We supply home-therapy aids to a large maker of care equipment, which reopens our prices every year.
We need a robotic hand rehabilitation glove for the right hand, with a small tabletop unit that drives it, for people too weak after a stroke to open and close the hand.

1. Volume is 20,000 sets a year. This is a mid-priced product. Cost counts in every price round, but never ahead of safety.
2. It fits hands 180 to 195 mm long and 90 to 105 mm wide. It must go on a hand that can't be pushed into a glove, with nothing hard on the skin.
3. It moves each finger from straight through at least 55 degrees at the knuckle and at the next joint, and the thumb through 40 and 50 degrees. It must never bend a joint back past straight.
4. Each joint closes with 0.18 N m at about 45 degrees, as round a tumbler, and opens with at least 0.12 N m. Speed is 30 degrees a second. The hand holds 0.25 kg, or 0.05 kg at each fingertip.
5. No joint ever sees more than 0.33 N m, even if the control fails. With the power off or lost, the hand is free within 2 seconds.
6. The part on the hand weighs at most 150 g and the whole set 900 g. The unit fits 180 by 120 by 75 mm with its lead unplugged. The lead is at least 1.2 m long.
7. It runs for an hour without mains. It recharges overnight from the customer's 18 V adapter, whose plug is 5.5 by 2.1 mm and 12 mm long.
8. It lasts 100,000 strokes in the home, with sweat. A worn finger drive can be replaced without scrapping the glove.
9. We are a sewing and plastics shop. We can cut cloth flat but not form it, and we can't blow-mould rubbery plastics.

The designer's answer:

**What the hand asks for**

Two things set the size of this glove: 0.18 N m at a joint bent 45 degrees, and 150 g on the hand. The payload is the lighter case. 0.05 kg at the middle fingertip acts about 95 mm from the knuckle, so it asks for 0.49 N × 0.095 m = 0.05 N m.

Motors and cords are the obvious drive. But a cord only pulls, so each digit needs one for closing and one for opening, and a shared winch stalls on the first finger that touches something. Air avoids both. One pressure feeds every joint, each finger closes until it meets what it grips, and the heavy parts stay on the table. I give up control of single fingers, which nobody asks for.

**A push above the joint, a pull below it**

One long air chamber per finger would bend wherever the finger is softest. I put a short bellows over each joint instead, thirteen in all: three on the index, middle and ring fingers, two on the thumb and the little finger. Stiff seats between them carry the air on.

A bellows alone only gets longer. Two 1 mm polyester cords run inside the fabric along each digit and keep their length, so the joint folds about them. The bellows axis stands 13 mm above the fabric and the cords cross 4.4 mm below its face, or 3.4 mm at the first joint of each digit. The levers are therefore 17.4 and 16.4 mm.

The bellows is 18 mm across its crests and 9.4 mm at its roots. The mean diameter at mid-wall is 13 mm, which gives 133 mm². The glove runs at 120 kPa. That is 16.0 N, or 8 N in each cord, and 16.0 N × 17.4 mm = 0.28 N m with the joint straight. Bending costs torque, because the bellows resists stretching and bows. At 140 kPa I would expect 0.17 N m at 45 degrees and 0.05 at 75. The missing 20 kPa takes at least a seventh of that, and at most 133 mm² × 0.02 MPa × 17.4 mm = 0.05 N m if the whole loss is spring. That leaves 0.12 to 0.15 N m at 45 degrees and no more than 0.04 at 75.

For opening, a return spring would take its 0.12 N m out of the closing torque all the time. Vacuum takes nothing. At -65 kPa the pull is 8.6 N, which gives 0.15 N m near straight, or 0.14 at the knuckles.

Vacuum must not bend a finger backwards. Each seat therefore reaches 12 mm into every bellows that it holds, with a slim nose. With the joint straight, two noses meet on the axis and take the whole pull.

**The bellows wall**

At 75 degrees the distance between the necks grows from 24 mm to 2 × (12 cos 37.5° + 17.4 sin 37.5°) = 40 mm, at every stroke. Polyethylene would be cheap, but it yields at about a tenth of strain, and I expect roughly half at the skin of a crease. So the bellows is polyether TPU of Shore A 92, which springs back and stands sweat. It has eight folds 4.3 mm deep, flanks of 0.6 mm, and crests, roots and necks of 0.7 mm.

We can't blow this material, so it is injection moulded on a ribbed core and stripped off warm. Stripping stretches the 8.0 mm bore over 16.6 mm ribs, by 108%. That is a lot, and the necks of first samples must be gauged.

Each neck is stretched over a bead on its seat, and a stainless ring is swaged down over it to a 9.2 mm bore. On the 8.1 mm spigot that leaves 0.55 mm for a 0.7 mm wall. The gap between ring and bead is 0.3 mm, so the neck must squeeze to under half its wall to slip out. A pull test on aged necks has to confirm the hold.

The seats are PA6, moulded in one piece with their air way. Three lengths of link seat set the joint spacing at 31.5, 34 and 38.5 mm.

**Flat cloth on a clenched hand**

A closed glove can't be pulled over a fist. The black hand panel and cuff are one flat blank, open along the palm. It wraps round, and a wrist tab and a palm strap with hook patches close it.

The orange fabric along the backs of the digits is 1.5 mm stretch neoprene, cut on steel-rule dies in thirteen lengths, one per joint. A single blank would save seams. Separate lengths let all five fingertips share one die, and the cords carry the thrust past the seams. Seats and manifold are sewn on from outside, and the manifold's screw heads lie sunk in its base, above two 4.6 mm holes that let the driver through the fabric.

**One hose, five tubes**

Five hoses to the table would drag on the hand and need a five-way coupling. One 6 × 4 mm polyurethane hose, 1.4 m long, feeds an ABS gallery on the back of the hand, and five short tubes of the same size go on from there. The gallery is welded to its base, because a leak there would stop all five digits.

At the unit the hose ends in a plug that is pushed in and turned 45 degrees. A sponge washer presses its lugs back into pockets with about 5.8 N (29 mm² × 0.2 MPa), against 3.4 N of vacuum.

**The unit on the table**

One 12 V diaphragm pump does both jobs. Two 3/2 valves connect the glove to its outlet or to its inlet. A full stroke takes about 0.2 L of free air, counting bellows and hose, and the pump moves 0.18 L/s unloaded. At 30 degrees a second, 75 degrees may take 2.5 s, which leaves room for the flow lost against pressure.

Two guards need no software. A relief valve opens at 125 kPa and passes the pump's full 11 L/min below 135 kPa, and a normally open valve vents the glove whenever current is missing. A relief valve for 160 kPa would allow a higher running pressure, but a nearly straight joint would then see 133 mm² × 0.16 MPa × 17.4 mm = 0.37 N m if the control failed. The ceiling is reached at 0.33 N m / (133 mm² × 17.4 mm) = 142 kPa. So I set the valve below that and the running pressure below the valve, and pay in closing torque. The power switch breaks the supply of pump, valves and controller.

The lithium pack holds 1200 mAh. Pump, three valves and electronics draw 0.6 + 0.26 + 0.08 + 0.06 = 1.0 A while closing. At 0.3 A it charges in four hours and a tail.

The base carries everything that holds air or drives it, so it can be tested open, with a jumper for the switch. The pump stands on four rubber mounts, and the board stands on posts above the valves. The shell holds only keys, lamps and switch, on one lead. No two plugs on the main board have the same number of poles. Base and shell are flame-retardant ABS with 2.4 mm walls, closed by four screws from below.

**Building and mending**

Cloth is sewn first. Each chain of seats and bellows is built on the bench, levelled in a jig, swaged and leak-tested. Then the tip seat's heel is tucked under a sewn loop and the feet are sewn on. A worn chain is unpicked and changed as one. The manifold's base and gallery follow, then the tubes, the hose and the cover.

**Check against the brief**

- Cost at 20,000 a year: not costed; parts, moulds and sewing time must be priced before release.
- Fit, and nothing hard on the skin: the panel opens fully and the hard parts sit outside, but three fingers must still be eased 58 mm into closed pockets, and the thumb and little finger 38 mm. Whether a clenched hand allows that is open; to be tested on hands at both ends of the size range. If it doesn't, the pockets must open along the pad, which they don't in the model yet.
- Range: the layout allows 65 degrees at the knuckles, 65 or 75 at the next joint, and 45 and 60 at the thumb; whether it carries a weak hand that far is to be tested. The noses meet at straight as drawn, but 0.3 mm of play between them would let a joint back by a degree (0.3 / 17.4 rad). So the stop isn't shown: the seat spacing needs a tolerance, and the stop a trial under full vacuum.
- Closing torque: missed, at an estimated 0.12 to 0.15 N m at 45 degrees, and a little less at the knuckles with their shorter lever. In a full fist the glove closes a relaxed hand at best. More pressure is no way out, because of the ceiling below. Before release the bellows must lose less torque in bending: at most 0.10 N m by 45 degrees, where I now expect 0.13 to 0.15, and at the knuckles at most 16.0 N × 16.4 mm - 0.18 N m = 0.08 N m, until 0.18 N m is measured at every joint at that angle and 120 kPa. That may cost strokes, and it takes some of the spring that helps the vacuum to open a bent joint. The model doesn't have such a bellows yet.
- Opening torque: 0.14 N m at the weakest joints by calculation, near straight; to be tested in bent positions too.
- Speed, a 0.25 kg grip and 0.05 kg at each fingertip: to be tested on a dummy hand.
- Ceiling of 0.33 N m: not shown yet. Normal running stays at 0.28, and with the relief valve passing the pump's full flow a nearly straight joint sees at most 133 mm² × 0.135 MPa × 17.4 mm = 0.31 N m. The margin is under a tenth, on an estimated area, so the peak at a straight joint must be measured before release, with the pump held on. If it is above 0.33, the relief valve must open lower and the running pressure drop with it, which costs closing torque.
- Hand free in 2 seconds: to be tested.
- Mass: estimated at 130 g on the hand and 750 g in all; to be weighed.
- Unit size: met, 160 × 106 × 66 mm over switch and feet, against 180 × 120 × 75.
- Lead: met, 1.4 m against 1.2.
- Running time: 1.2 h at constant closing current; to be tested on an aged pack.
- Charging: the customer's 12 mm plug passes 3 mm of recess and reaches 9 mm into the 9.5 mm deep socket; overnight charging to be tested.
- 100,000 strokes, with sweat: to be tested. I will look first at the creases, and at the roots where they brush the noses.
- Replaceable finger drive: stitches, cord knots and one push-on tube hold each chain, so it comes off whole; tying the old cords to a new chain is to be tested.

One compromise stays open. The cords cross above the wearer's own joints, so in a fist the glove must shift along the finger, and the fabric above the cords must stretch by about a centimetre. The shift must be measured on hands, and the pockets lengthened if their closed ends press on the fingertips.

design.py (build123d, millimetres) builds the pieces and their assembly, and ends with product, the parts list, where each made piece names the folder of its shop programs. Its other words: bodies: what moves as one, the first standing still; joins: how the copies of a body hold; joints: a tree, each at 0 in the pose drawn; stops: copies that meet at the end of a range; springs: their two ends; cables: drawn only; order: each copy with the way it comes from, and how far; show: about six seconds of the product at work; stands: false if it is held, hung or bolted down; flexes: a piece that bends as the hinge; slings: cloth or cord fast to two bodies; yearly: how many are made in a year; spec: the ratings, loads, sizes and flows of such a product; drives: what moves each axis; tools: tool points with their payload. Part 1 of 3:

FILE: design.py
"""Pneumatic hand rehabilitation glove, right hand, with its pump unit."""

import math
from functools import cache
from typing import NamedTuple

from build123d import *


# ---- The glove as worn. Its own axes: x to the fingertips, y to the thumb, z out of the back of the hand.
WRIST_AT, HAND_YAW, HAND_RISE = (-40, -26, 44), 10, 12
GLOVE = Pos(*WRIST_AT) * Rot(0, 0, HAND_YAW) * Rot(0, -HAND_RISE, 0) * Rot(90, 0, 0)
CLOTH = 1.5  # fabric-faced stretch neoprene, which doesn't fray

# ---- Actuator chains
AXIS_H = 13  # bellows axis above the orange fabric
SPAN = 24  # a bellows from seat to seat, with its joint straight
BELLOWS_D, FOLDS, FOLD_PITCH, CREST_R, END_CONE = 18, 8, 2.3, 0.8, 15
ROOT_D, GROOVE_R = 9.4, 0.3  # deep folds, which open less in a fist
BELLOWS_WALL, CREASE_WALL, NECK_D = 0.6, 0.7, 9.4  # crests, roots and necks are thicker than the flanks, which so share in the flexing
INNER_CONE = 11  # each end cone thickens toward its neck
NECK_R = 0.8  # each neck flares into its end cone, which flexes there at every stroke
SPIGOT_D, BEAD_AT, BEAD_D, BEAD_L, BEAD_CONE = 8.1, 2.8, 8.6, 0.4, 2.2  # the bead locks behind the neck
# Two slim noses with round rims meet inside each bellows when its joint is straight, and a cross hole feeds the folds. They guide the roots of the bent bellows
NOSE_D, NOSE_TIP_D, NOSE_R, NOSE_PORT, NOSE_PORT_AT, AIR_BORE = 5.6, 4.8, 0.7, 1.8, 6.6, 2.4
# In the ring's blank the neck, swollen to 9.9, slips freely over the bead. The ring lies against the seat's upright and is swaged down until it squeezes the neck's wall by a fifth.
RING_BLANK, RING_BORE, RING_W = (12, 10.2), 9.2, 0.8
SEAT_L = {"short": 7.5, "medium": 10, "long": 14.5, "inlet": 15, "tip": 11}  # between the faces that the necks bear on
FOOT_W, FOOT_T, FOOT_CORNER, FOOT_PAST, LEG_W, LEG_T, EYE_D = 12, 1.8, 1.2, 1.5, 6, 1.2, 9.2
LINK_D, WAIST_D = 7.2, 6.2  # the pipe between two eyes
POST_T, GUSSET_T, GUSSET = 2.4, 1.6, (6, 5.7)  # the upright of an end seat, which is pushed from one side only
CAP_D, CAP_H = 7, 1
TIP_HEEL, HEEL_LOOP_W = 8, 3  # the tip seat's foot reaches back under the bellows, where it is tucked under a sewn loop
STITCH_D, STITCH_Y, STITCH_PITCH = 1.2, 4.6, 2.6  # the feet are sewn on through these holes, like buttons
TUBE_D, TUBE_BORE, TUBE_GRIP = 6, 4, 0.2  # PU air tube 6 x 4, which swells on a barb
GROMMET_D, GROMMET_HOLE, GROMMET_EYE_D, GROMMET_LIP, GROMMET_NOSE_D = 10, 7.4, 10.5, 1.4, 8.4
COLLAR_D, COLLAR_BORE, COLLAR_T, COLLAR_BEAD_D = 10.8, 8, 0.5, 8.8  # the ring sits behind a bead of the grommet


class Fold(NamedTuple):
    """Where flat cloth curves round the hand."""
    y: float  # the line at which the curve starts, at x = 0
    heading: float
    angle: float  # positive on the +y side, negative on the other
    radius: float  # of the cloth's face; negative in a hollow


class Pattern(NamedTuple):
    """A flat blank with its face on z = 0: corners as (x, y) or (x, y, radius), and each side's folds from the middle outward."""
    outline: list
    folds: list
    thick: float = CLOTH


class Digit(NamedTuple):
    knuckle: tuple  # x and y of its first joint on the hand panel's pattern, and its heading
    link: str
    joints: dict  # flexion of each
    pocket: str


THREE_JOINTS = {"MCP": 65, "PIP": 75, "DIP": 50}
DIGITS = {
    "Thumb": Digit((48, 72, 53), "medium", {"MCP": 45, "IP": 60}, "short"),
    "Index": Digit((101, 35, 11.5), "medium", THREE_JOINTS, "long"),
    "Middle": Digit((105.5, 1, 1), "long", THREE_JOINTS, "long"),
    "Ring": Digit((100.5, -21.5, -7.5), "short", THREE_JOINTS, "long"),
    "Little": Digit((91, -42.5, -16), "short", {"MCP": 65, "PIP": 65}, "short"),
}
FINGERS = list(DIGITS)[1:]

# ---- The black hand panel is one blank with the cuff. It is open along the palm, so that it is wrapped round a hand that can't be pushed in; wrist tab and palm strap close it
WRAP = Pos(0, -3, 14.5) * Rot(0, 7, 0) * Rot(-1, 0, 0)
WRAP_FOLDS = [Fold(10, -1, 11, 40), Fold(18.5, 11.5, 35, 12), Fold(26, 31, 23.5, 12), Fold(42.5, 29.5, 89, 12), Fold(76.5, 14.5, 28.6, 16),
              Fold(5, -21.5, -12, 30), Fold(-20.5, -17.5, -86.5, 12), Fold(-47.8, -21.5, -73.6, 18)]
WRIST_EDGE = [(-29.5, 85), (7, 57, 30), (12.5, 20, 150), (12, -43, 45), (-14, -72.5)]
PALM_EDGE = [(42, -111, 6), (66, -76, 30)]
KNUCKLE_EDGE = [(81, -51, 30), (94, -20, 50), (98, 5, 60), (93, 35, 16), (62, 61, 20), (38, 69, 14), (29, 81, 20)]
THENAR_EDGE = [(14, 102, 30), (-5.5, 117, 4)]
BINDING_W, BINDING_T = 7, 1

# ---- The orange fabric, in each digit's axes with x = 0 at a joint
BACK_FLAT, BACK_TURN, BACK_R, SELVEDGE = 8, 65, 7, 0.4  # across the back of a digit
PAD_FLAT, PAD_R = 6, 8.5  # across a pocket
TIP_END, TIP_CORNER = 26, 9.5  # past the last joint
POCKET_L, TOE_TURN, TOE_R = {"long": 58, "short": 38}, 60, 3.7  # the pocket's toe turns up to the nail, with a dart at each side
DART, TOE_CURL, TOE_EDGE = [(-1, 2.8), (-0.8, 5.5), (0, 9)], 105, [(4.2, 17.6), (5.6, 17.6), (8.6, 11.6), (14.7, 6, 5)]  # the dart's edge: how far from the toe's fold and from the middle
DART_BACK = 5  # at the pocket's edge
# Knuckle lengths. The rear edge lies 6 under the hand panel, and the side edges meet in the valleys between the knuckles.
KNUCKLES = {
    "Thumb": Pattern([(-12, -9), (-2, -21, 3), (9, -21, 6), (15, -12.5, 8), (22, -11.8), (22, 13.5), (10, 20, 10), (-10.5, 20, 2), (-8, 3)], [Fold(4, 0, 80, 7), Fold(-4, 0, -55, 7)]),
    "Index": Pattern([(-15, -17.3), (30, -19), (31, -15, 6), (35, -12.4), (35, -11.2), (22, -10.2), (22, 11.2), (0, 12.5, 30), (-15, 15.5, 10), (-31, 30, 2), (-35, 25.5, 2), (-16, 4)],
                     [Fold(4, 0, 35, 10.5), Fold(-10, 15, -22, 7)]),
    "Middle": Pattern([(-15, -10.6), (16, -13.8), (26.5, -11.5), (26.5, 10.4), (40, 11.6), (40, 12.8), (30.5, 15.5, 6), (29, 21.6), (-15, 13.7)], [Fold(7.5, -8, 28, 7), Fold(-5.3, 3, -35, 7)]),
    "Ring": Pattern([(-17, -10.2), (19.5, -11.5), (19.5, 13.3), (-14, 9.8)], [Fold(5, -3, 35, 7), Fold(-4.7, 2, -28, 7)]),
    "Little": Pattern([(-16, -15, 2), (4, -15, 20), (19.5, -12), (19.5, 13.8), (-13, 9.6)], [Fold(4.5, -1.5, 30, 7), Fold(-4, 0, -65, 7)]),
}
# Two stays of braided polyester cord take each digit's thrust, at most 9 N each of the 250 N that they bear. They are knotted in the feet of its inlet and tip seat, run inside the fabric through the valleys
# beside the knuckle, and are sewn along the digit's edges from there. They keep their length while the neoprene between them stretches by a fifth, so each joint folds about them
STAY_D, STAY_KNUCKLE, STAY_EDGE = 1, (6.6, 3.4), (8.3, 4.4)  # how far aside and how deep they cross the first joint and the others
VALLEY_SEAM_L, VALLEY_ANCHOR = 31, 3.1  # its first stitch goes up into the hand panel
THREAD, ZIG_STEP, ZIG_W, OVERLOCK_STEP, OVERLOCK_W = 0.6, 1.8, 2.4, 1.4, 1.4

# ---- Manifold: x to the fingers, y along it, z = 0 under the middle of its base
MANIFOLD = WRAP * Pos(49, -7.5, 0.6) * Rot(0, 0, -15) * Rot(3, -1.5, 0)
ARCH_R = 130
COVER_L, COVER_W, COVER_H, COVER_CROWN_R, COVER_CORNER, COVER_EDGE, COVER_WALL = 79, 22, 16.5, 85, 5, 2.5, 1.5
SWELL_W, SWELL_FROM, SWELL_TO = 2, 2, 16  # the front edge steps out toward the index finger
PLATE_T, BASE_INSET, NOTCH_W, HOSE_NOTCH_W = 1.5, 1.85, 7.2, 6
FERRULE_TUBE, FERRULE_BORE, FERRULE_L, FERRULE_AT = (9, 7), 6, 2.5, 0.6  # swaged on the hose behind its barb's ridge, and too large for the cover's notch
GALLERY_X, GALLERY_L, GALLERY_W, GALLERY_H, GALLERY_WALL = -1.5, 72, 7.5, 9, 1.3
DIRECTOR_H, DIRECTOR_TIP, DIRECTOR_INSET, WELD_STEP = 0.4, 0.1, 0.7, 1.6  # a 90 degree energy director all round the gallery's rim, and the base's step that locates it
BARB_D, BARB_RIDGE, BARB_BORE, BARB_L, BARB_H = 4.4, 4.9, 2.6, 6, 7.8  # for 4 mm bore
PORTS = {"Index": (32.5, 40), "Middle": (10, 0), "Ring": (-5, 0), "Little": (-24, 0), "Thumb": (32.5, 180), "Hose": (-31.5, 180)}  # y, heading
MOUNT_X, MOUNT_Y, MOUNT_BOSS_D, MOUNT_PILOT, MOUNT_HOLE = 5.7, 16, 4.4, 1.75, 2.5
WELL_D, WELL_BOSS_D, WELL_AT, WELL_TOP = 4.6, 6.4, 1.3, 2.6  # the screws' heads lie sunk in the base, above the fabric
BASE_STITCHES = [(x, y + side * STITCH_PITCH / 2) for x, ys in ((-7.2, (-24, 0, 24)), (6.5, (-30, 2.5, 24))) for y in ys for side in (-1, 1)]
SLEEVE_D, SLEEVE_L = 9, 4  # round the hose where it leaves the cover
THUMB_LOOP = [(19, 25, 25), (1, 31, 32), (-13, 39, 28), (-16, 46, 17), (-9, 49, 6), (7, 47, 1)]
DRAFT = 1
SLOPE = math.tan(math.radians(DRAFT))

# ---- Straps: lengths of flat, and (angle, radius) where they curve toward their underside
STRAP_AT = (42.5, 38, 33)  # of its hook patch on the hand panel's pattern, and its heading
TAB_W, TAB_END, TAB_CORNER, TAB_RUN = 24, -16, 10, [47, (23, 10), 10]
HOOK_L, HOOK_W, HOOK_T, HOOK_R = 17, 15, 1.5, 2
PALM_STRAP_W, PALM_STRAP_AT, PALM_STRAP_TURN, PALM_STRAP_RUN = 16, (-5, -6), 54, [5, (129.4, 20.1), 64]
GATHER_FROM, GATHER_L, GATHER_HALF_W = -3, 17, (20, 15)  # the puckered end of the palm strap, at its mouth and at its far end
GATHER_FOLDS = [Fold(2, 0, 50, -2), Fold(8, -5, 108, 4.5)]
TACK_FROM, TACK_COUNT, TACK_STEP, TACK_W = 1.5, 11, 1, 3  # the bar tack in its valley
WRIST_TAB_AT, WRIST_TAB_W, WRIST_TAB_ENDS, WRIST_HOOK_AT = (-17, 100, 38), 20, (-73, 12), -9.5
WRIST_TAB_FOLDS = [Fold(-20.5, -23.5, -28.6, 19), Fold(-42.7, -8.5, -70, 15)]

# ---- Pump unit: x along it, the ports on its -y side
UNIT = Pos(-260, 46, 0) * Rot(0, 0, 90)
UNIT_L, UNIT_W, UNIT_H, UNIT_R, WALL = 160, 102, 66, 38, 2.4
FOOT_H, JOINT_Z, BASE_ROUND, LIP_H, LIP_T, RIM_W, RIM_H = 3, 11, 6.5, 2.5, 1.1, 4.5, 3.5
PANEL_INSET, PANEL_T, DECK_T, PLAY = 6.4, 1.5, 2, 0.2
FLOOR_Z, DECK_Z = FOOT_H + WALL, UNIT_H - PANEL_T - DECK_T
FEET = [(x, y) for x in (-60, 60) for y in (-24, 24)]
PILLARS, PILLAR_TOP, PILLAR_D, PILLAR_BORE, PILLAR_CAP = [(x, y) for x in (-43, 43) for y in (-41.5, 41.5)], 48, 9, 6, 2
BOSS_D, PILOT_D, SCREW_HOLE, RIB_T = 6, 2.3, 3.3, 1.4  # for 2.9 thread-forming screws
VENTS, VENT_L, VENT_W = [(x, y) for x in range(-45, -20, 5) for y in (-12, 12)], 18, 2
SOUND_SLOTS = [(x, 27) for x in (6, 11, 16)]  # under the buzzer
SOCKET_AT, JACK_AT, SOCKET_WINDOW, JACK_WINDOW = (31, 35), (-10, 38), 11.4, 6.5  # x and z on the wall, and the shell's holes
PORT_XS, PORT_Y, PORT_TOP, PORT_T, JACK_HOLE, SPOT_D = (-19, 41.5), -43.7, 47, 2, 8.2, 15  # an upright of the base carries both sockets behind the shell
SWITCH_AT, SWITCH_CUT, SWITCH_TABS = (-26, 52), (19.4, 13), (-3.5, 3.5)  # for a rocker switch 21 x 15 in the far wall
SOCKET_D, SOCKET_FLAT, FLANGE_D, FLANGE_T, SOCKET_DEEP, SOCKET_END = 13, 6, 14.5, 1.2, 12.7, 1.5
PLUG_D, PLUG_L, PLUG_BORE, GRIP_D, GRIP_L, HOSE_GRIP = 8, 11.2, 3.5, 10.5, 15, 13
SHANK_D, SHANK_L = 9, 5.1  # the O-ring clears the bayonet's slots in the wider mouth
LUG_D, LUG_R, LUG_AT, LUG_TURN = 2, 5.4, 4, 45  # bayonet
DETENT, CUSHION = 0.5, (8, 3.5, 2)
GROOVE_AT, GROOVE_W, GROOVE_D, ORING = 9, 2.1, 5.8, (5.5, 1.5)  # for O-ring 5.5 x 1.5
PUMP = Pos(-58, 17, 28)  # the rear end of the motor's axis
PUMP_L, PUMP_H, CRANKCASE_D, HEAD_L, HEAD_REACH, MOTOR_D, MOTOR_TAGS = 101, 40, 38, 39, 46, 37, (-5, 5)
PUMP_PORT_YS, PUMP_PORT_Z, PUMP_PORT_D, PUMP_PORT_BORE, PUMP_PORT_L = (-40, -26), 9, 6.5, 3.5, 9
EARS, EAR_Z, EAR_T, EAR_W = [(50, 24.5), (89, 24.5), (30, -53), (-7, -14)], -15, 1.5, 12
DAMPER_D, DAMPER_HOLE, DAMPER_BORE, DAMPER_LIP, DAMPER_NIP = 12, 8, 5, 1.8, 0.4  # rubber grommet 8 x 5 x 1.5
WASHER = (9, 3.2, 0.8)  # ISO 7093 M3
VALVE_YS, COIL, VALVE_HEAD, NIPPLE_D, NIPPLE_L, VALVE_TAGS = (-30.5, -8.5), (20, 15, 16), (10, 12, 10), 4.5, 6, (1.5, 3.5)
FILTER_D, FILTER_BORE, FILTER_L, VENT_NIPPLE_D, NEST_H, CLAMP, CLAMP_R = 7, 2.8, 10, 3.2, 2.5, (8, 40, 1.5), 2
CLAMP_NOSE = 16.5  # from its screw toward the pump; its tail lies between two posts of the main board, which keep it from turning
VALVE_PAD, PAD_GAP = (8, 10, 1.5), 1  # foam, squeezed by a third
MAIN = Pos(11.5, 0, 50.5)  # on four posts of the base
CLAMP_AT = (MAIN.position.X, sum(VALVE_YS) / 2, FLOOR_Z + COIL[2] + PAD_GAP)
SPLITTER_X, SPLITTER_YS, SPLITTER_D, SPLITTER_BORE, SEAT_D, SEAT_DEEP, SENSOR_X = 50, (-34, 1), 7, 3.6, 4.1, 5, 20
VENT_Y, VENT_BODY, VENT_TAPE, VENT_TAGS = 15, (10, 20, 14), (8, 18, 1), (-1, 1)
RELIEF_D, RELIEF_L, RELIEF_BOSS_D, SENSOR = 8, 12, 6.5, (7, 7, 3.5)
SILICONE_TUBE, THIN_TUBE = (7, 4), (4, 2.5)
SOCKET_BEND = [(33, -19.5, 36), (41, -12.5, 36), (47.5, -9.5, 31)]
PUMP_BENDS = [[(-10.5, 2, 20), (-3.5, 0.5, 15.5)], [(-10.5, 0, 20), (-4, 0, 16)]]  # from each valve's nipple
SENSOR_BEND = (26, CLAMP_AT[1], 19.5)
TIES = {SILICONE_TUBE: (2.5, 1, (5, 4.7, 3.6), 0.5), THIN_TUBE: (1.8, 0.8, (3.2, 3.2, 2.4), 0.3)}  # cable ties 2.5 x 100 and 1.8 x 70: width, thickness, head, nip
BATTERY_X, BATTERY, TAPE, CRADLE_L, CRADLE_PLAY = 57.5, (15.5, 53, 40.5), (1, 40, 20), 8, 0.5  # three pouch cells 504050 and their board
BATTERY_Z = FLOOR_Z + 0.8  # a plinth keeps the pack's corners off the base's rounded edge
MAIN_SIZE, BOARD_T, BOARD_R, MAIN_HOLES = (40, 93), 1.6, 2, [(x, y) for x in (-8, 8) for y in (-42.5, 42.5)]
POST_D, POST_BORE, POST_PILOT = 7, 4, 9.5
CHARGE_LAMP, CHARGE_LAMP_D = (0, -41), 3  # on the main board, under a hole in the deck that the top panel covers
MAIN_SOCKETS = {"Charger": (-1, -25, 2), "Battery": (1, 22, 3), "Lid": (-1, 6, 6), "Drives": (1, -2, 8)}  # edge, y, poles: no plug fits another's header
PH_PITCH, PH_H, PH_MOUTH, PH_BACK, PH_SET, PH_PLUG, PH_GRIP = 2, 5.5, 4.4, 1.6, 5.2, (6.85, 4.5), 0.05  # JST PH, side entry
LINK_POLES, LINK_X, WIRE_D = 4, -38, 1.1
TOUCH = Pos(0, -25, DECK_Z) * Rot(180, 0, 0)  # hangs under the deck
TOUCH_SIZE, KEY_XS, KEY_Y, LAMP_Y, LAMP_D, LAMP_WINDOW = (104, 24), (-25, -12, 1, 14, 27, 40), -5.5, 4, 2, 2.1
# The hose is 1.4 m long
HOSE_RUN = [(-38, -47, 10), (-85, -72, 4.5), (-140, -108, 3.6), (-210, -145, 3.6), (-290, -168, 3.6), (-370, -170, 3.6), (-425, -145, 3.6), (-435, -100, 3.6), (-395, -70, 3.6), (-320, -68, 3.6),
            (-240, -70, 3.6), (-170, -62, 3.6), (-125, -32, 3.6), (-114, 12, 3.6), (-126, 62, 4), (-152, 100, 10), (-169, 120, 29), (-187, 130, 48), (-210, 139, 58), (-245, 153, 51),
            (-256, 172, 23), (-236, 180, 7), (-208, 165, 3.6), (-182, 148, 3.6), (-152, 135, 7), (-138, 108, 18), (-158, 83, 32)]


def point(place, *at):
    return (place * Pos(*at)).position


def way(place, *along):
    return point(place, *along) - place.position


def ease(t):
    t = min(max(t, 0), 1)
    return t * t * (3 - 2 * t)


def stations(x0, x1, step):
    count = math.ceil((x1 - x0) / step)
    return [x0 + (x1 - x0) * k / count for k in range(count + 1)]


# ---- Flat cloth, and how it lies on the hand
def fold_line(fold):
    return Pos(0, fold.y) * Rot(0, 0, fold.heading)


def outward(fold):
    return way(fold_line(fold), 0, math.copysign(1, fold.angle), 0)


def past(fold, at):
    return (at - Vector(0, fold.y)).dot(outward(fold))


def fold_width(fold, thick=CLOTH):
    return math.radians(abs(fold.angle * (fold.radius - thick / 2)))


def share_of(fold, at, thick=CLOTH):
    """How much of a fold lies before that point of the flat."""
    return min(max(past(fold, at) / fold_width(fold, thick), 0), 1)


def curled(fold, share, thick=CLOTH):
    """The move of the flat that lies that far through a fold."""
    roll = Pos(0, 0, -fold.radius) * Rot(-fold.angle * math.copysign(share, fold.radius), 0, 0) * Pos(0, -math.copysign(share, fold.angle) * fold_width(fold, thick), fold.radius)
    return fold_line(fold) * roll * fold_line(fold).inverse()


def on_cloth(folds, x, y, heading=0, thick=CLOTH):
    """The place that a point of the flat takes, with z out of the cloth's face."""
    place = Location()
    for fold in folds:
        place *= curled(fold, share_of(fold, Vector(x, y), thick), thick)
    return place * Pos(x, y) * Rot(0, 0, heading)


def edge_line(corners, closed=False):
    """A line through corners, each rounded by its radius."""
    points, turns = [Vector(*corner[:2]) for corner in corners], []
    for k, (at, corner) in enumerate(zip(points, corners)):
        if len(corner) < 3 or not closed and k in (0, len(points) - 1):
            turns.append((at, at, None))
            continue
        before, after = (at - points[k - 1]).normalized(), (points[(k + 1) % len(points)] - at).normalized()
        back = corner[2] * math.tan(math.radians(before.get_angle(after)) / 2)
        turns.append((at - before * back, at + after * back, before))
    edges = []
    for k, (start, end, heading) in enumerate(turns):
        if k or closed:
            edges.append(Edge.make_line(turns[k - 1][1], start))
        if heading is not None:
            edges.append(Edge.make_tangent_arc(start, heading, end))
    return Wire(edges)


def parted(flat, fold, distance):
    """What lies before and what lies beyond a line that far into a fold."""
    plane = Plane(Vector(0, fold.y) + outward(fold) * distance, z_dir=outward(fold))
    return flat.split(plane, Keep.BOTTOM), flat.split(plane, Keep.TOP)


def curve_of(strip, fold, thick):
    """The strip of a blank that lies in a fold, lofted round it in lengths from corner to corner."""
    width, along, marks, lengths = fold_width(fold, thick), way(fold_line(fold), 1, 0, 0), [0], []
    for distance in sorted(past(fold, Vector(corner)) for corner in strip.vertices()):
        if marks[-1] + 0.2 < distance < width - 0.2:
            marks.append(distance)

    def section(distance):
        middle = Vector(0, fold.y) + outward(fold) * distance
        ends = [end for end in strip.vertices() if abs(past(fold, Vector(end)) - distance) < 0.001]
        if 0.01 < distance < width - 0.01:
            ends = strip.intersect(Edge.make_line(middle - along * 300, middle + along * 300)).vertices()
        reach = sorted((Vector(end) - middle).dot(along) for end in ends)
        a, b, down = middle + along * reach[0], middle + along * reach[-1], Vector(0, 0, -thick)
        return curled(fold, distance / width, thick) * Wire.make_polygon([a, b, b + down, a + down])

    for start, end in zip(marks, [*marks[1:], width]):
        lengths.append(Solid.make_loft([section(distance) for distance in stations(start, end, min((end - start) / 3, abs(fold.radius) / 6))]))
    return lengths


def draped(pattern, holes=()):
    """A blank as it lies on the hand. Holes are (x, y, diameter)."""
    middle = Face(edge_line(pattern.outline, closed=True), [Pos(x, y) * Wire.make_circle(d / 2) for x, y, d in holes])
    flats, curves = [], []
    for side in (1, -1):
        place, rest = Location(), None
        for fold in (fold for fold in pattern.folds if fold.angle * side > 0):
            if rest is None:
                middle, rest = parted(middle, fold, 0)
            else:
                flat, rest = parted(rest, fold, 0)
                flats.append((place, flat))
            strip, rest = parted(rest, fold, fold_width(fold, pattern.thick))
            curves += [place * length for length in curve_of(strip, fold, pattern.thick)]
            place = place * curled(fold, 1, pattern.thick)
        if rest is not None:
            flats.append((place, rest))
    with BuildPart() as cloth:
        add([*(place * Solid.extrude(flat, (0, 0, -pattern.thick)) for place, flat in [(Location(), middle), *flats]), *curves])
    return cloth.part


def both_sides(half):
    """The outline of which that is the +y side."""
    return [*half, *((x, -y, *radius) for x, y, *radius in half[::-1])]


def paired(*folds):
    return [*folds, *(Fold(-y, -heading, -angle, radius) for y, heading, angle, radius in folds)]


# ---- Where the chains lie
def digit_place(name, k=0):
    """On the orange fabric over a digit's joint k, with x along the straight digit."""
    digit, reach = DIGITS[name], (SPAN + SEAT_L["inlet"]) / 2
    x, y, heading = digit.knuckle
    inlet = point(Pos(x, y) * Rot(0, 0, heading), -reach, 0, 0)
    return WRAP * on_cloth(WRAP_FOLDS, inlet.X, inlet.Y, heading) * Pos(reach + k % len(digit.joints) * (SPAN + SEAT_L[digit.link]), 0, -CLOTH)


def seat_kinds(name):
    digit = DIGITS[name]
    return ["inlet", *[digit.link] * (len(digit.joints) - 1), "tip"]


def axis_height(kind):
    """An inlet seat stands on the hand panel, which laps over the orange fabric."""
    return AXIS_H - CLOTH * (kind == "inlet")


@cache
def chain(name):
    """Places of a digit's bellows and of its seats, from the wrist outward."""
    bellows = [digit_place(name, k) * Pos(0, 0, AXIS_H) for k in range(len(DIGITS[name].joints))]
    return bellows, [bellows[max(k - 1, 0)] * Pos((SPAN + SEAT_L[kind]) / (2 if k else -2), 0, -axis_height(kind)) for k, kind in enumerate(seat_kinds(name))]


def joint_place(name, k):
    """Where the stays cross a joint, with y along its axis."""
    return digit_place(name, k) * Pos(0, 0, -(STAY_EDGE if k else STAY_KNUCKLE)[1])


# ---- Hand panel and binding
HAND_PANEL = Pattern([*WRIST_EDGE, *PALM_EDGE, *KNUCKLE_EDGE, *THENAR_EDGE], WRAP_FOLDS)


def screw_holes():
    """Under the manifold's screws, for the driver."""
    return [(*tuple(point(WRAP.inverse() * MANIFOLD, x, y, arch_z(y)))[:2], WELL_D) for x, y in mounts()]


def make_hand_panel():
    return draped(HAND_PANEL, screw_holes())


def over_wrap(at, folds=WRAP_FOLDS):
    """The point of the binding's flat that lies on that point of the hand panel's."""
    return sum((outward(fold) * (share_of(fold, at) * math.radians(abs(fold.angle)) * (CLOTH + BINDING_T) / 2) for fold in folds), at)


def binding_edge(inset):
    points, corners = [Vector(*corner[:2]) for corner in WRIST_EDGE], []
    normals = [Vector(a.Y - b.Y, b.X - a.X).normalized() for a, b in zip(points, points[1:])]
    for at, corner, before, after in zip(points, WRIST_EDGE, [normals[0], *normals], [*normals, normals[-1]]):
        at = over_wrap(at + (before + after) * (inset / (1 + before.dot(after))))
        corners.append((at.X, at.Y, *(radius + inset for radius in corner[2:])))
    return corners


def binding_fold(fold):
    at = over_wrap(point(fold_line(fold), 2 * BINDING_W, 0, 0))
    return Fold(at.Y - at.X * math.tan(math.radians(fold.heading)), fold.heading, fold.angle, fold.radius + BINDING_T)


BINDING = Pattern([*binding_edge(0), *binding_edge(BINDING_W)[::-1]], [binding_fold(fold) for fold in WRAP_FOLDS], BINDING_T)


def make_cuff_binding():
    return draped(BINDING)


# ---- Finger panel and pockets
BACK_FOLDS, PAD_FOLDS = paired(Fold(BACK_FLAT / 2, 0, BACK_TURN, BACK_R)), paired(Fold(PAD_FLAT / 2, 0, 180 - BACK_TURN, PAD_R))
BACK_HALF, PAD_HALF = (folds[0].y + fold_width(folds[0]) + SELVEDGE for folds in (BACK_FOLDS, PAD_FOLDS))
FINGER_T = -on_cloth(BACK_FOLDS, 0, BACK_HALF).position.Z - on_cloth(PAD_FOLDS, 0, PAD_HALF).position.Z
TOE_FOLD, TOE_FOLDS, TOE_SIDE = Fold(0, -90, TOE_TURN, TOE_R), paired(Fold(PAD_FLAT / 2, 0, TOE_CURL, PAD_R)), [(0, DART[0][1]), *DART, *TOE_EDGE]
TOE = on_cloth([TOE_FOLD], fold_width(TOE_FOLD), 0)
TOE_REACH = point(TOE, TOE_EDGE[-1][0], 0, 0).X
POCKET = Pos(TIP_END - TOE_REACH, 0, -FINGER_T) * Rot(180, 0, 0)  # from the last joint to the root of the pocket's toe
FINGER_TIP = Pattern(both_sides([(-SPAN / 2, BACK_HALF), (TIP_END, BACK_HALF, TIP_CORNER)]), BACK_FOLDS)


def middle_length(name):
    return Pattern(both_sides([(-SPAN / 2, BACK_HALF), (SPAN / 2 + SEAT_L[DIGITS[name].link], BACK_HALF)]), BACK_FOLDS)


def pocket_side(kind):
    """From the pocket's mouth into its dart."""
    return [(TOE_REACH - POCKET_L[kind], PAD_HALF), (-DART_BACK, PAD_HALF), *((-x, y) for x, y in DART[::-1]), (0, DART[0][1])]


@cache
def pocket(kind):
    with BuildPart() as cloth:
        add(draped(Pattern(both_sides(pocket_side(kind)), PAD_FOLDS)))
        with BuildSketch(Plane.YZ):
            Rectangle(2 * DART[0][1], CLOTH, align=(Align.CENTER, Align.MAX))
        revolve(axis=Axis((0, 0, -TOE_R), (0, 1, 0)), revolution_arc=TOE_TURN)
        add(TOE * draped(Pattern(both_sides(TOE_SIDE), TOE_FOLDS)))
    return cloth.part


def make_thumb_root():
    return draped(KNUCKLES["Thumb"])


def make_index_knuckle():
    return draped(KNUCKLES["Index"])


def make_middle_knuckle():
    return draped(KNUCKLES["Middle"])


def make_ring_knuckle():
    return draped(KNUCKLES["Ring"])


def make_little_knuckle():
    return draped(KNUCKLES["Little"])


def make_index_middle():
    return draped(middle_length("Index"))


def make_middle_middle():
    return draped(middle_length("Middle"))


def make_ring_middle():
    return draped(middle_length("Ring"))


def make_finger_tip():
    return draped(FINGER_TIP)


def make_long_pocket():
    return pocket("long")


def make_short_pocket():
    return pocket("short")


# ---- Chain pieces
UP, DOWN = (Align.CENTER, Align.CENTER, Align.MIN), (Align.CENTER, Align.CENTER, Align.MAX)


def turned(profile, plane=Plane.XZ, axis=Axis.Z):
    """In a BuildPart: a profile of (radius, height) turned about the axis."""
    with BuildSketch(plane) as section:
        Polygon(*profile, align=None)
    revolve(section.sketch, axis)


def turned_along(place, profile):
    """In a BuildPart: a profile of (x, radius) turned about x of that place."""
    turned(profile, Plane(place), Axis(place.position, way(place, 1, 0, 0)))


def spigot_place(kind, side):
    """On the face that a bellows' neck bears on, with x along the bellows. side: 1 in front, -1 behind."""
    return Rot(0, 0, 90 - 90 * side) * Pos(SEAT_L[kind] / 2, 0, axis_height(kind))


SPIGOT_SIDES = {"short": (-1, 1), "medium": (-1, 1), "long": (-1, 1), "inlet": (1,), "tip": (-1,)}
FEED_EYE = spigot_place("inlet", 1) * Pos(-SEAT_L["inlet"], 0, 0)  # in line with the inlet seat's barb
FEED_BARB = spigot_place("inlet", 1) * Pos(-POST_T, 0, 0) * Rot(0, 0, 180)


def foot_ends(kind):
    half = SEAT_L[kind] / 2
    return (-half - TIP_HEEL, half) if kind == "tip" else (-half - FOOT_PAST, half + FOOT_PAST)


def stitch_holes(kind):
    """Each lies open to the needle from above in the finished chain."""
    half = SEAT_L[kind] / 2
    free, behind_post = half - LEG_T - STITCH_D, half - POST_T - STITCH_D
    xs = {"tip": (-behind_post, (free - behind_post) / 2, free), "inlet": (-free, STITCH_PITCH - free, behind_post - STITCH_PITCH, behind_post)}.get(kind, (-free, free))
    return [(x, side * STITCH_Y) for x in xs for side in (-1, 1)]


def stitch_pins(kind, reach):
    return [Pos(x, y, 1.5 * FOOT_T) * Cylinder(STITCH_D / 2, reach, align=DOWN, mode=Mode.PRIVATE) for x, y in stitch_holes(kind)]


@cache
def spigot():
    """Along x from a seat's eye: the neck's seat, the bead and the nose."""
    with BuildPart() as body:
        with BuildSketch() as section:
            Polygon((0, 0), (SPAN / 2, 0), (SPAN / 2, NOSE_TIP_D / 2), (BEAD_AT + BEAD_L + BEAD_CONE, NOSE_D / 2), (BEAD_AT + BEAD_L, BEAD_D / 2), (BEAD_AT, BEAD_D / 2), (BEAD_AT, SPIGOT_D / 2), (0, SPIGOT_D / 2), align=None)
            fillet([v for v in section.vertices() if v.X > BEAD_AT + BEAD_L / 2 and v.Y > 1], NOSE_R)
        revolve(axis=Axis.X)
        with Locations((NOSE_PORT_AT, 0, 0)):
            Cylinder(NOSE_PORT / 2, BEAD_D, rotation=(90, 0, 0), mode=Mode.SUBTRACT)
    return body.part


def upright(place, thick, eye_d):
    """In a BuildPart: an eye on its leg, behind that place."""
    drop = place.position.Z - FOOT_T / 2
    with BuildSketch(Plane(place * Rot(0, 90, 0))) as outline:
        Circle(eye_d / 2)
        Rectangle(drop, LEG_W, align=(Align.MIN, Align.CENTER))
    extrude(outline.sketch, amount=-thick)


def seat_outside(kind):
    (rear, front), at_end = foot_ends(kind), kind in ("inlet", "tip")
    half, edge = FOOT_W / 2, FOOT_W / 2 * SLOPE
    with BuildPart() as body:
        with BuildSketch(Plane.YZ.offset(rear)):
            Polygon((0, 0), (half, edge), (half, FOOT_T - edge), (0, FOOT_T), (-half, FOOT_T - edge), (-half, edge), align=None)
        extrude(amount=front - rear)
        chamfer(body.edges().filter_by(Axis.Z), FOOT_CORNER)
        for side in SPIGOT_SIDES[kind]:
            place = spigot_place(kind, side)
            upright(place, POST_T if at_end else LEG_T, EYE_D)
            add(place * spigot())
            if at_end:
                x = SEAT_L[kind] / 2 - POST_T / 2
                with BuildSketch(Plane.XZ):
                    Polygon((side * x, FOOT_T / 2), (side * x, FOOT_T + GUSSET[1]), (side * (x - POST_T / 2 - GUSSET[0]), FOOT_T / 2), align=None)
                extrude(amount=GUSSET_T / 2, both=True)
        if kind == "inlet":
            upright(FEED_EYE * Pos(LEG_T / 2, 0, 0), LEG_T, GROMMET_EYE_D)
            barb(FEED_BARB, 1)
        elif kind == "tip":
            turned_along(spigot_place(kind, -1) * Pos(-POST_T, 0, 0), [(0, 0), (0, CAP_D / 2), (-CAP_H / 2, CAP_D / 2), (-CAP_H, CAP_D / 2 - 1), (-CAP_H, 0)])
        else:
            reach = SEAT_L[kind] / 2 - LEG_T / 2
            with BuildSketch(Plane.XY.offset(AXIS_H)):
                with BuildLine():
                    ThreePointArc((-reach, LINK_D / 2), (0, WAIST_D / 2), (reach, LINK_D / 2))
                    Polyline((reach, LINK_D / 2), (reach, 0), (-reach, 0), (-reach, LINK_D / 2))
                make_face()
            revolve(axis=Axis((0, 0, AXIS_H), (1, 0, 0)))
    return body.part


def pin(place, length, d):
    """A core pin with half the draft: d across at that place, and wider along its x."""
    return Solid.make_cone(d / 2, d / 2 + length * SLOPE / 2, length, Plane(place.position, z_dir=way(place, 1, 0, 0)))


def seat_pins(kind, reach):
    """The air way, as the pins that form it: first the one from the front."""
    if kind in ("inlet", "tip"):
        start = spigot_place(kind, *SPIGOT_SIDES[kind]) * Pos(-POST_T / 2, 0, 0)
        pins = [pin(start, reach, AIR_BORE)]
        if kind == "inlet":
            pins.append(pin(start * Rot(0, 0, 180), reach, AIR_BORE) + pin(FEED_EYE * Rot(0, 0, 180) * Pos(-LEG_T, 0, 0), reach, GROMMET_HOLE))
        return pins
    return [pin(Pos(0, 0, AXIS_H) * Rot(0, 0, turn), reach, AIR_BORE) for turn in (0, 180)]


def seat(kind):
    """Hollow, in one piece: a foot on the fabric, and a barbed spigot for each bellows."""
    with BuildPart() as moulding:
        add(seat_outside(kind))
        add([*seat_pins(kind, SPAN), *stitch_pins(kind, 2 * FOOT_T)], mode=Mode.SUBTRACT)
    return moulding.part


def make_short_seat():
    return seat("short")


def make_medium_seat():
    return seat("medium")


def make_long_seat():
    return seat("long")


def make_inlet_seat():
    return seat("inlet")


def make_tip_seat():
    return seat("tip")


def bellows_body(inset, reach, sink=0, end_cone=END_CONE):
    """What lies within the folds' face, or that far inside it and sunk toward the axis; the necks end at reach."""
    crest, groove, neck, cone = CREST_R - inset, GROOVE_R + inset, NECK_D / 2 - inset - sink, math.radians(end_cone)
    outer, inner = BELLOWS_D / 2 - CREST_R - sink, ROOT_D / 2 + GROOVE_R - sink
    face = (FOLDS - 1) * FOLD_PITCH / 2 + crest / math.cos(cone) + (outer - neck) * math.tan(cone)
    flank = math.atan2(FOLD_PITCH / 2, outer - inner) - math.asin((CREST_R + GROOVE_R) / math.hypot(FOLD_PITCH / 2, outer - inner))

    def on_crest(k, side):
        lean = flank if 0 <= k + side < FOLDS else cone
        return outer + crest * math.sin(lean), (k - (FOLDS - 1) / 2) * FOLD_PITCH + side * crest * math.cos(lean)

    with BuildPart() as body:
        with BuildSketch(Plane.XZ):
            with BuildLine():
                Polyline((neck, reach), (0, reach), (0, -reach), (neck, -reach))
                for k, side in ((0, -1), (FOLDS - 1, 1)):
                    FilletPolyline(on_crest(k, side), (neck, side * face), (neck, side * reach), radius=NECK_R + inset)
                for k in range(FOLDS):
                    z = (k - (FOLDS - 1) / 2) * FOLD_PITCH
                    ThreePointArc(on_crest(k, -1), (outer + crest, z), on_crest(k, 1))
                    if k < FOLDS - 1:
                        near, far = ((inner - groove * math.sin(flank), z + FOLD_PITCH / 2 + side * groove * math.cos(flank)) for side in (-1, 1))
                        Line(on_crest(k, 1), near)
                        ThreePointArc(near, (inner - groove, z + FOLD_PITCH / 2), far)
                        Line(far, on_crest(k + 1, -1))
            make_face()
        revolve(axis=Axis.Z)
    return body.part


def bellows_hollow(reach):
    return bellows_body(BELLOWS_WALL, reach, CREASE_WALL - BELLOWS_WALL, INNER_CONE)


def make_bellows():
    """At its free length, with the joint straight."""
    with BuildPart() as bellows:
        add(bellows_body(0, SPAN / 2))
        add(bellows_hollow(SPAN), mode=Mode.SUBTRACT)
    return bellows.part


def ring(outside, bore, thick):
    with BuildPart() as washer:
        with BuildSketch():
            Circle(outside / 2)
            Circle(bore / 2, mode=Mode.SUBTRACT)
        extrude(amount=thick)
    return washer.part


def swaged(blank, bore, length):
    return ring(math.sqrt(bore ** 2 + blank[0] ** 2 - blank[1] ** 2), bore, length)


def make_neck_ring():
    return swaged(RING_BLANK, RING_BORE, RING_W)


def make_hose_ferrule():
    return swaged(FERRULE_TUBE, FERRULE_BORE, FERRULE_L)


def make_grommet_ring():
    return ring(COLLAR_D, COLLAR_BORE, COLLAR_T)


def make_grommet():
    face, bore = LEG_T / 2, TUBE_D / 2
    with BuildPart() as grommet:
        turned([(bore, -face - GROMMET_LIP), (GROMMET_D / 2 - 0.6, -face - GROMMET_LIP), (GROMMET_D / 2, -face - 0.7), (GROMMET_D / 2, -face), (GROMMET_HOLE / 2, -face),
                (GROMMET_HOLE / 2, face), (GROMMET_NOSE_D / 2, face), (GROMMET_NOSE_D / 2, face + COLLAR_T), (COLLAR_BEAD_D / 2, face + COLLAR_T),
                (COLLAR_BEAD_D / 2, face + 0.8), (GROMMET_NOSE_D / 2 - 0.5, face + GROMMET_LIP), (bore, face + GROMMET_LIP)])
    return grommet.part


# ---- Tubes, bought by the metre and drawn as they lie
def run_of(*ends):
    """A tube's middle line through (point, direction, length of the straight that follows) or plain points."""
    edges, through, heading = [], [], None
    for end in ends:
        if isinstance(end, Vector):
            through.append(end)
            continue
        at, along, straight = end
        if through:
            edges.append(Edge.make_spline([*through, at], [heading, along], scale=False))
        edges.append(Edge.make_line(at, at + along * straight))
        through, heading = [at + along * straight], along
    return Wire(edges)


def fitted_tube(line, spigots, step=1.6, size=(TUBE_D, TUBE_BORE)):
    """A tube on that line, swollen over a spigot (diameter, length) at each end."""
    skins, across = ([], []), None
    for s in stations(0, line.length, step):
        at, along = line.position_at(s / line.length), line.tangent_at(s / line.length)
        across = Plane(at, z_dir=along).x_dir if across is None else (across - along * across.dot(along)).normalized()
        stretch = max((d - TUBE_GRIP - size[1]) * (1 - ease((gone - grip) / 4)) for (d, grip), gone in zip(spigots, (s, line.length - s)))
        for skin, d in zip(skins, (size[0] + stretch, size[1] + stretch)):
            skin.append(Wire.make_circle(d / 2, Plane(at, across, along)))
    walls = [face for skin in skins for face in Shell.make_loft(skin).faces()]
    with BuildPart() as tube:
        add(Solid(Shell(walls + [Face(skins[0][k], [skins[1][k]]) for k in (0, -1)])))
    return tube.part


ON_BARB = (BARB_RIDGE - 0.2, BARB_L)


def grommet_place(name):
    return chain(name)[1][0] * FEED_EYE


def feed_line(name):
    """From the gallery's barb through the grommet to the inlet seat's barb."""
    port, end = MANIFOLD * port_place(name), chain(name)[1][0] * FEED_BARB
    return run_of((point(port, 0.3, 0, 0), way(port, 1, 0, 0), BARB_L - 0.3), *(Vector(p) for p in THUMB_LOOP if name == "Thumb"), grommet_place(name).position,
                  (point(end, BARB_L, 0, 0), way(end, -1, 0, 0), BARB_L - 0.3))


def feed_tube(name):
    return fitted_tube(feed_line(name), (ON_BARB, ON_BARB))


def make_thumb_feed_tube():
    return feed_tube("Thumb")


def make_index_feed_tube():
    return feed_tube("Index")


def make_middle_feed_tube():
    return feed_tube("Middle")


def make_ring_feed_tube():
    return feed_tube("Ring")


def make_little_feed_tube():
    return feed_tube("Little")


# ---- Manifold
def arch_z(y, lift=0):
    return math.sqrt((ARCH_R + lift) ** 2 - y * y) - ARCH_R


def under_arch(lift, radius=None):
    """All below the arch that stands that high over the fabric."""
    radius = radius or ARCH_R + lift
    return Solid.make_cylinder(radius, 300, Plane((-150, 0, lift - radius), (0, 0, -1), (1, 0, 0)))


def port_place(name):
    """The root of a barb, with x along it."""
    y, heading = PORTS[name]
    return Pos(GALLERY_X, y, arch_z(y, BARB_H)) * Rot(0, 0, heading) * Pos(GALLERY_W / 2 + (1.5 if heading % 180 else 0), 0, 0)

def cover_plan(inset):
    x, y = COVER_W / 2, COVER_L / 2
    with BuildSketch() as plan:
        Polygon((-x, -y), (x, -y), (x, SWELL_FROM), (x + SWELL_W, SWELL_TO), (x + SWELL_W, y), (-x, y), align=None)
        fillet([v for v in plan.vertices() if abs(v.Y) < y - 1], 40)
        fillet([v for v in plan.vertices() if abs(v.Y) > y - 1], COVER_CORNER)
        if inset:
            offset(amount=-inset)
    return plan.sketch


def cover_body(inset):
    with BuildPart() as body:
        with BuildSketch(Plane.XY.offset(-8)):
            add(cover_plan(inset))
        extrude(amount=COVER_H + 10, taper=DRAFT)
        add(under_arch(COVER_H - inset, COVER_CROWN_R - inset), mode=Mode.INTERSECT)
        fillet(body.faces().sort_by(Axis.Z)[-1].edges(), COVER_EDGE - inset)
    return body.part


def cover_notches():
    notches = []
    for name in PORTS:
        half = (HOSE_NOTCH_W if name == "Hose" else NOTCH_W) / 2
        with BuildPart() as notch:
            with BuildSketch(Plane(port_place(name) * Rot(90, 90, 0))):
                Circle(half)
                Polygon((-half, 0.1), (-half - 1, -16), (half + 1, -16), (half, 0.1), align=None)
            extrude(amount=16)
        notches.append(notch.part)
    return notches


def mounts():
    return [(MOUNT_X, y) for y in (-MOUNT_Y, MOUNT_Y)]


def make_manifold_cover():
    with BuildPart() as bosses:
        with Locations(*[(x, y, WELL_TOP) for x, y in mounts()]):
            Cone(MOUNT_BOSS_D / 2, MOUNT_BOSS_D / 2 + 0.2, 16, align=UP)
        add(under_arch(COVER_H - COVER_WALL / 2, COVER_CROWN_R - COVER_WALL / 2), mode=Mode.INTERSECT)
        with Locations(*[(x, y, WELL_TOP) for x, y in mounts()]):
            Cone(MOUNT_PILOT / 2 + 0.03, MOUNT_PILOT / 2 - 0.06, 10, align=UP, mode=Mode.SUBTRACT)
    with BuildPart() as cover:
        add(cover_body(0))
        add(cover_body(COVER_WALL), mode=Mode.SUBTRACT)
        add(under_arch(0), mode=Mode.SUBTRACT)
        add(cover_notches(), mode=Mode.SUBTRACT)
        add(bosses.part)
    return cover.part


def screw_wells():
    return [post(x, y, -6, WELL_AT, WELL_D) for x, y in mounts()]


def make_manifold_base():  # sewn onto the hand panel from outside, so that only fabric lies on the skin
    with BuildPart() as base:
        with BuildSketch(Plane.XY.offset(-8)):
            add(cover_plan(BASE_INSET))
            with Locations(*BASE_STITCHES):
                Circle(STITCH_D / 2, mode=Mode.SUBTRACT)
        extrude(amount=12)
        add(under_arch(PLATE_T), mode=Mode.INTERSECT)
        add(gallery_body(GALLERY_WALL + 0.15, PLATE_T + WELD_STEP) - under_arch(PLATE_T / 2))
        add([post(x, y, -4, WELL_TOP, WELL_BOSS_D) for x, y in mounts()])
        add([under_arch(0), *screw_wells()], mode=Mode.SUBTRACT)
        with Locations(*mounts()):
            Cylinder(MOUNT_HOLE / 2, 2 * WELL_TOP, align=UP, mode=Mode.SUBTRACT)
    return base.part


def gallery_body(inset, top):
    with BuildPart() as body:
        with BuildSketch(Plane.XY.offset(-8)):
            with Locations((GALLERY_X, 0)):
                RectangleRounded(GALLERY_W - 2 * inset + 0.3, GALLERY_L - 2 * inset, 2 - inset + 0.3)
        extrude(amount=20, taper=DRAFT)
        add(under_arch(top), mode=Mode.INTERSECT)
    return body.part


def barb(place, root):
    """In a BuildPart: a hose barb along x of that place."""
    turned_along(place, [(-root, 0), (BARB_L, 0), (BARB_L, BARB_D / 2 - 0.1), (BARB_L - 2.5, BARB_RIDGE / 2), (BARB_L - 2.5, BARB_D / 2), (-root, BARB_D / 2)])


def port_pin(name, length):
    place = port_place(name)
    return Solid.make_cylinder(BARB_BORE / 2, length, Plane(point(place, -3.2 if PORTS[name][1] % 180 else -2, 0, 0), z_dir=way(place, 1, 0, 0)))


def arched(across, along):
    """A bar on the base's arch. Both its sections are lists of (half width, height): across it over the arch, and along it over z = 0."""
    with BuildPart() as bar:
        with BuildSketch(Plane(Pos(GALLERY_X, 0, -ARCH_R) * Rot(20, 0, 0) * Pos(0, 0, ARCH_R) * Rot(90, 0, 0))):
            Polygon(*across, *((-u, v) for u, v in across[::-1]), align=None)
        revolve(axis=Axis((0, 0, -ARCH_R), (-1, 0, 0)), revolution_arc=40)
        with BuildSketch(Plane.YZ):
            Polygon(*along, *((-u, v) for u, v in along[::-1]), align=None)
        extrude(amount=10, both=True, mode=Mode.INTERSECT)
    return bar.part


def energy_director():
    """Drawn as moulded, with its tip on the base. The horn bears on the gallery's roof and melts it down until the rim seats."""
    half_w, half_l, walls = GALLERY_W / 2 - DIRECTOR_INSET, GALLERY_L / 2 - DIRECTOR_INSET, []
    for side, low, high in ((1, 0, DIRECTOR_H + 0.05), (-1, -0.5, 1)):
        across = [(half_w + side * (DIRECTOR_TIP / 2 + rise), PLATE_T + rise) for rise in (low, high)]
        walls.append(arched(across, [(half_l + side * (DIRECTOR_TIP / 2 + 0.7 * rise) + rise * half_l / ARCH_R, arch_z(half_l, PLATE_T) + rise) for rise in (-1, 8)]))
    return walls[0] - walls[1]


def gallery_outside():
    """Drafted both ways from the arch through the barbs."""
    def drafted(half, low, widest, high):
        return [(half - (widest - low) * SLOPE, low), (half, widest), (half - (high - widest) * SLOPE, high)]

    with BuildPart() as body:
        add(arched(drafted(GALLERY_W / 2, PLATE_T + DIRECTOR_H, BARB_H, PLATE_T + GALLERY_H), drafted(GALLERY_L / 2, -8, port_place("Index").position.Z, 12)))
        add(energy_director())
        for name in PORTS:
            barb(port_place(name), 2.8 if PORTS[name][1] % 180 else 1)
    return body.part


def gallery_room():
    return gallery_body(GALLERY_WALL, PLATE_T + GALLERY_H - GALLERY_WALL)


def make_gallery():
    with BuildPart() as gallery:
        add(gallery_outside())
        add([gallery_room(), *(port_pin(name, 12) for name in PORTS)], mode=Mode.SUBTRACT)
    return gallery.part


def make_hose_sleeve():
    return ring(SLEEVE_D, TUBE_D - TUBE_GRIP, SLEEVE_L)


# ---- Straps
def run_end(run):
    """Where a strap that starts along x ends."""
    at = Location()
    for stretch in run:
        at *= Pos(0, 0, -stretch[1]) * Rot(0, stretch[0], 0) * Pos(0, 0, stretch[1]) if isinstance(stretch, tuple) else Pos(stretch, 0, 0)
    return at


def strap(width, run, corners):
    """A flat strap with its underside on z = 0; corners: the radii at its start and at its end."""
    with BuildPart() as cloth:
        for k, stretch in enumerate(run):
            at = run_end(run[:k])
            if isinstance(stretch, tuple):
                with BuildSketch(Plane(at * Pos(0, 0, CLOTH / 2) * Rot(0, 90, 0))):
                    Rectangle(CLOTH, width)
                revolve(axis=Axis(point(at, 0, 0, -stretch[1]), way(at, 0, 1, 0)), revolution_arc=stretch[0])
            else:
                with BuildSketch(Plane(at)) as flat:
                    Rectangle(stretch, width, align=(Align.MIN, Align.CENTER))
                    if k in (0, len(run) - 1):
                        fillet(flat.vertices().group_by(Axis.X)[-bool(k)], corners[bool(k)])
                extrude(amount=CLOTH)
    return cloth.part


STRAPS = {"Strap tab": (TAB_W, TAB_RUN, (TAB_CORNER, 2)), "Palm strap": (PALM_STRAP_W, PALM_STRAP_RUN, (2, 2))}
STRAP = WRAP * on_cloth(WRAP_FOLDS, *STRAP_AT) * Pos(0, 0, HOOK_T)
TAB = STRAP * Pos(TAB_END, 0, 0)
PALM_STRAP = TAB * run_end(TAB_RUN) * Pos(*PALM_STRAP_AT, -CLOTH) * Rot(0, 0, PALM_STRAP_TURN)
GATHER_AT = TAB * run_end(TAB_RUN[:2]) * Pos(GATHER_FROM, 0, 2 * CLOTH)
GATHER = Pattern(both_sides([(0, GATHER_HALF_W[0], 1), (GATHER_L, GATHER_HALF_W[1], 6)]), paired(*GATHER_FOLDS))
WRIST_TAB = WRAP * on_cloth(WRAP_FOLDS, *WRIST_TAB_AT) * Pos(0, 0, HOOK_T + CLOTH)
WRIST_TAB_BLANK = Pattern([(side * WRIST_TAB_W / 2, WRIST_TAB_ENDS[k], (WRIST_TAB_W / 2 - 0.5, 2)[k]) for side, k in ((-1, 0), (1, 0), (1, 1), (-1, 1))], WRIST_TAB_FOLDS)


def make_strap_tab():
    return strap(*STRAPS["Strap tab"])


def make_palm_strap():
    return strap(*STRAPS["Palm strap"])


def make_wrist_tab():
    return draped(WRIST_TAB_BLANK)


def make_hook_patch():
    with BuildPart() as hook:
        with BuildSketch():
            RectangleRounded(HOOK_L, HOOK_W, HOOK_R)
        extrude(amount=HOOK_T)
    return hook.part


def make_strap_gather():  # the palm strap's own end, cut apart from it
    return draped(GATHER)


# ---- Stitching
def zigzag(stitches):
    """Thread through stitches of (point, the fabric's normal, the point across the seam)."""
    wires = []
    for k, (at, up, other) in enumerate(stitches):
        across = (other - at).normalized() * (THREAD if k % 2 else -THREAD)
        up = (up - across * (up.dot(across) / THREAD ** 2)).normalized() * (THREAD / 2)
        wires.append(Wire.make_polygon([at + across, at + up, at - across, at - up]))
    with BuildPart() as thread:
        add(Solid.make_loft(wires, ruled=True))
    return thread.part


def stitches_along(line, place, step, rows):
    """Stitches along a line of a flat, by turns at the two distances to its left; place(x, y) lays the flat on the hand."""
    stitches = []
    for k, s in enumerate(stations(THREAD, line.length - THREAD, step)):
        at, left = line @ (s / line.length), Vector(0, 0, 1).cross(line % (s / line.length))
        here, other = (place(*tuple(at + left * rows[(k + turn) % 2])[:2]) for turn in (0, 1))
        stitches.append((here.position, way(here, 0, 0, 1), other.position))
    return stitches


def make_zigzag_seam():
    """Holds the orange fabric under the hand panel's edge."""
    return zigzag(stitches_along(edge_line(KNUCKLE_EDGE), lambda x, y: on_cloth(WRAP_FOLDS, x, y), ZIG_STEP, (THREAD / 2, THREAD / 2 + ZIG_W)))


def make_binding_seam():
    """Runs round the wrist from one side of the opening to the other."""
    return zigzag(stitches_along(edge_line(binding_edge(BINDING_W)), lambda x, y: on_cloth(BINDING.folds, x, y, thick=BINDING_T), ZIG_STEP, (-THREAD, -THREAD - OVERLOCK_W)))


def make_bar_tack():
    line = edge_line([(TACK_FROM, 0), (TACK_FROM + TACK_COUNT * TACK_STEP, 0)])
    return zigzag(stitches_along(line, Pos, TACK_STEP, (-TACK_W / 2, TACK_W / 2)))


def make_valley_seam():  # a blind stitch that joins two knuckle lengths from inside
    with BuildPart() as thread:
        add(zigzag(stitches_along(edge_line([(0, 0), (VALLEY_SEAM_L, 0)]), Pos, ZIG_STEP, (-TACK_W / 2, TACK_W / 2))))
        with Locations((THREAD + ZIG_STEP / 2, 0, -THREAD / 2)):
            Cylinder(THREAD / 2, VALLEY_ANCHOR + THREAD / 2, align=UP)
    return thread.part


def valley_place(name):
    """Under the edge that a knuckle length shares with the next toward the little finger."""
    outline, folds, _ = KNUCKLES[name]
    rear, front = (on_cloth(folds, *corner).position for corner in outline[:2])
    along = (front - rear).normalized()
    return digit_place(name) * Plane(rear, along, along.cross(Vector(0, 1, 0))).location * Pos(0, 0, THREAD / 2 - CLOTH)


@cache
def overlock(kind):
    """Runs round a fingertip, and takes in the pocket's edge and the stays."""
    line = edge_line(both_sides([(TIP_END - POCKET_L[kind], BACK_HALF), (TIP_END, BACK_HALF, TIP_CORNER)]))
    return zigzag(stitches_along(line, lambda x, y: on_cloth(BACK_FOLDS, x, y), OVERLOCK_STEP, (-THREAD / 2, -THREAD / 2 - OVERLOCK_W)))


def make_long_seam():
    return overlock("long")


def make_short_seam():
    return overlock("short")


def make_heel_loop():
    half = FOOT_W / 2
    ground = on_cloth(BACK_FOLDS, 0, half).position.Z - THREAD / 2
    with BuildPart() as loop:
        with BuildSketch(Plane.YZ) as section:
            with Locations((0, ground)):
                Rectangle(2 * (half + THREAD), FOOT_T + THREAD - ground, align=(Align.CENTER, Align.MIN))
                fillet(section.vertices().group_by(Axis.Y)[-1], THREAD)
                Rectangle(2 * half, FOOT_T - ground, align=(Align.CENTER, Align.MIN), mode=Mode.SUBTRACT)
        extrude(amount=HEEL_LOOP_W)
    return loop.part


def make_box_stitch():
    with BuildPart() as thread:
        with BuildSketch():
            RectangleRounded(HOOK_L, HOOK_W, HOOK_R)
            RectangleRounded(HOOK_L - 2 * THREAD, HOOK_W - 2 * THREAD, HOOK_R - THREAD, mode=Mode.SUBTRACT)
        extrude(amount=THREAD / 2)
    return thread.part


# ---- Pump unit: housing
def unit_plan(inset):
    with BuildSketch() as plan:
        RectangleRounded(UNIT_L - 2 * inset, UNIT_W - 2 * inset, UNIT_R - inset)
    return plan.sketch


def unit_block(*levels):
    """The housing's outline through levels of (height, inset)."""
    return Solid.make_loft([Pos(0, 0, z) * unit_plan(inset).wire() for z, inset in levels], ruled=True)


def lean_in(z):
    return abs(z - JOINT_Z) * SLOPE


def on_wall(x, z):
    """A place on the shell's wall, with z pointing out."""
    return Pos(x, lean_in(z) - UNIT_W / 2, z) * Rot(90 - DRAFT, 0, 0)


def on_port(x, z):
    """A place on the base's upright, with z pointing out and square to its inner face."""
    return Pos(x, PORT_Y + (PORT_TOP - z) * SLOPE / 2, z) * Rot(90 + DRAFT / 2, 0, 0) * Pos(0, 0, PORT_T)


SOCKET, JACK = on_port(*SOCKET_AT), on_port(*JACK_AT)
PLUG = SOCKET * Pos(0, 0, FLANGE_T) * Rot(0, 0, LUG_TURN / 2)
SWITCH = Rot(0, 0, 180) * on_wall(-SWITCH_AT[0], SWITCH_AT[1])
POSTS = [tuple(point(MAIN, x, y, 0))[:2] for x, y in MAIN_HOLES]


def post(x, y, root, tip, d):
    """A round post with half the draft, d across at its tip."""
    return Solid.make_cone(d / 2, d / 2 + abs(root - tip) * SLOPE / 2, abs(root - tip), Plane((x, y, tip), z_dir=(0, 0, root - tip)))


def boss(x, y, root, tip, deep, outside=BOSS_D, pilot=PILOT_D):
    """A post with the pilot hole of a screw."""
    inward = math.copysign(1, root - tip)
    lead_in = Solid.make_cone(pilot / 2 + 0.4, pilot / 2 - 0.1, 0.5, Plane((x, y, tip), z_dir=(0, 0, inward)))
    return post(x, y, root, tip, outside), post(x, y, tip, tip + inward * deep, pilot - deep * SLOPE / 2) + lead_in
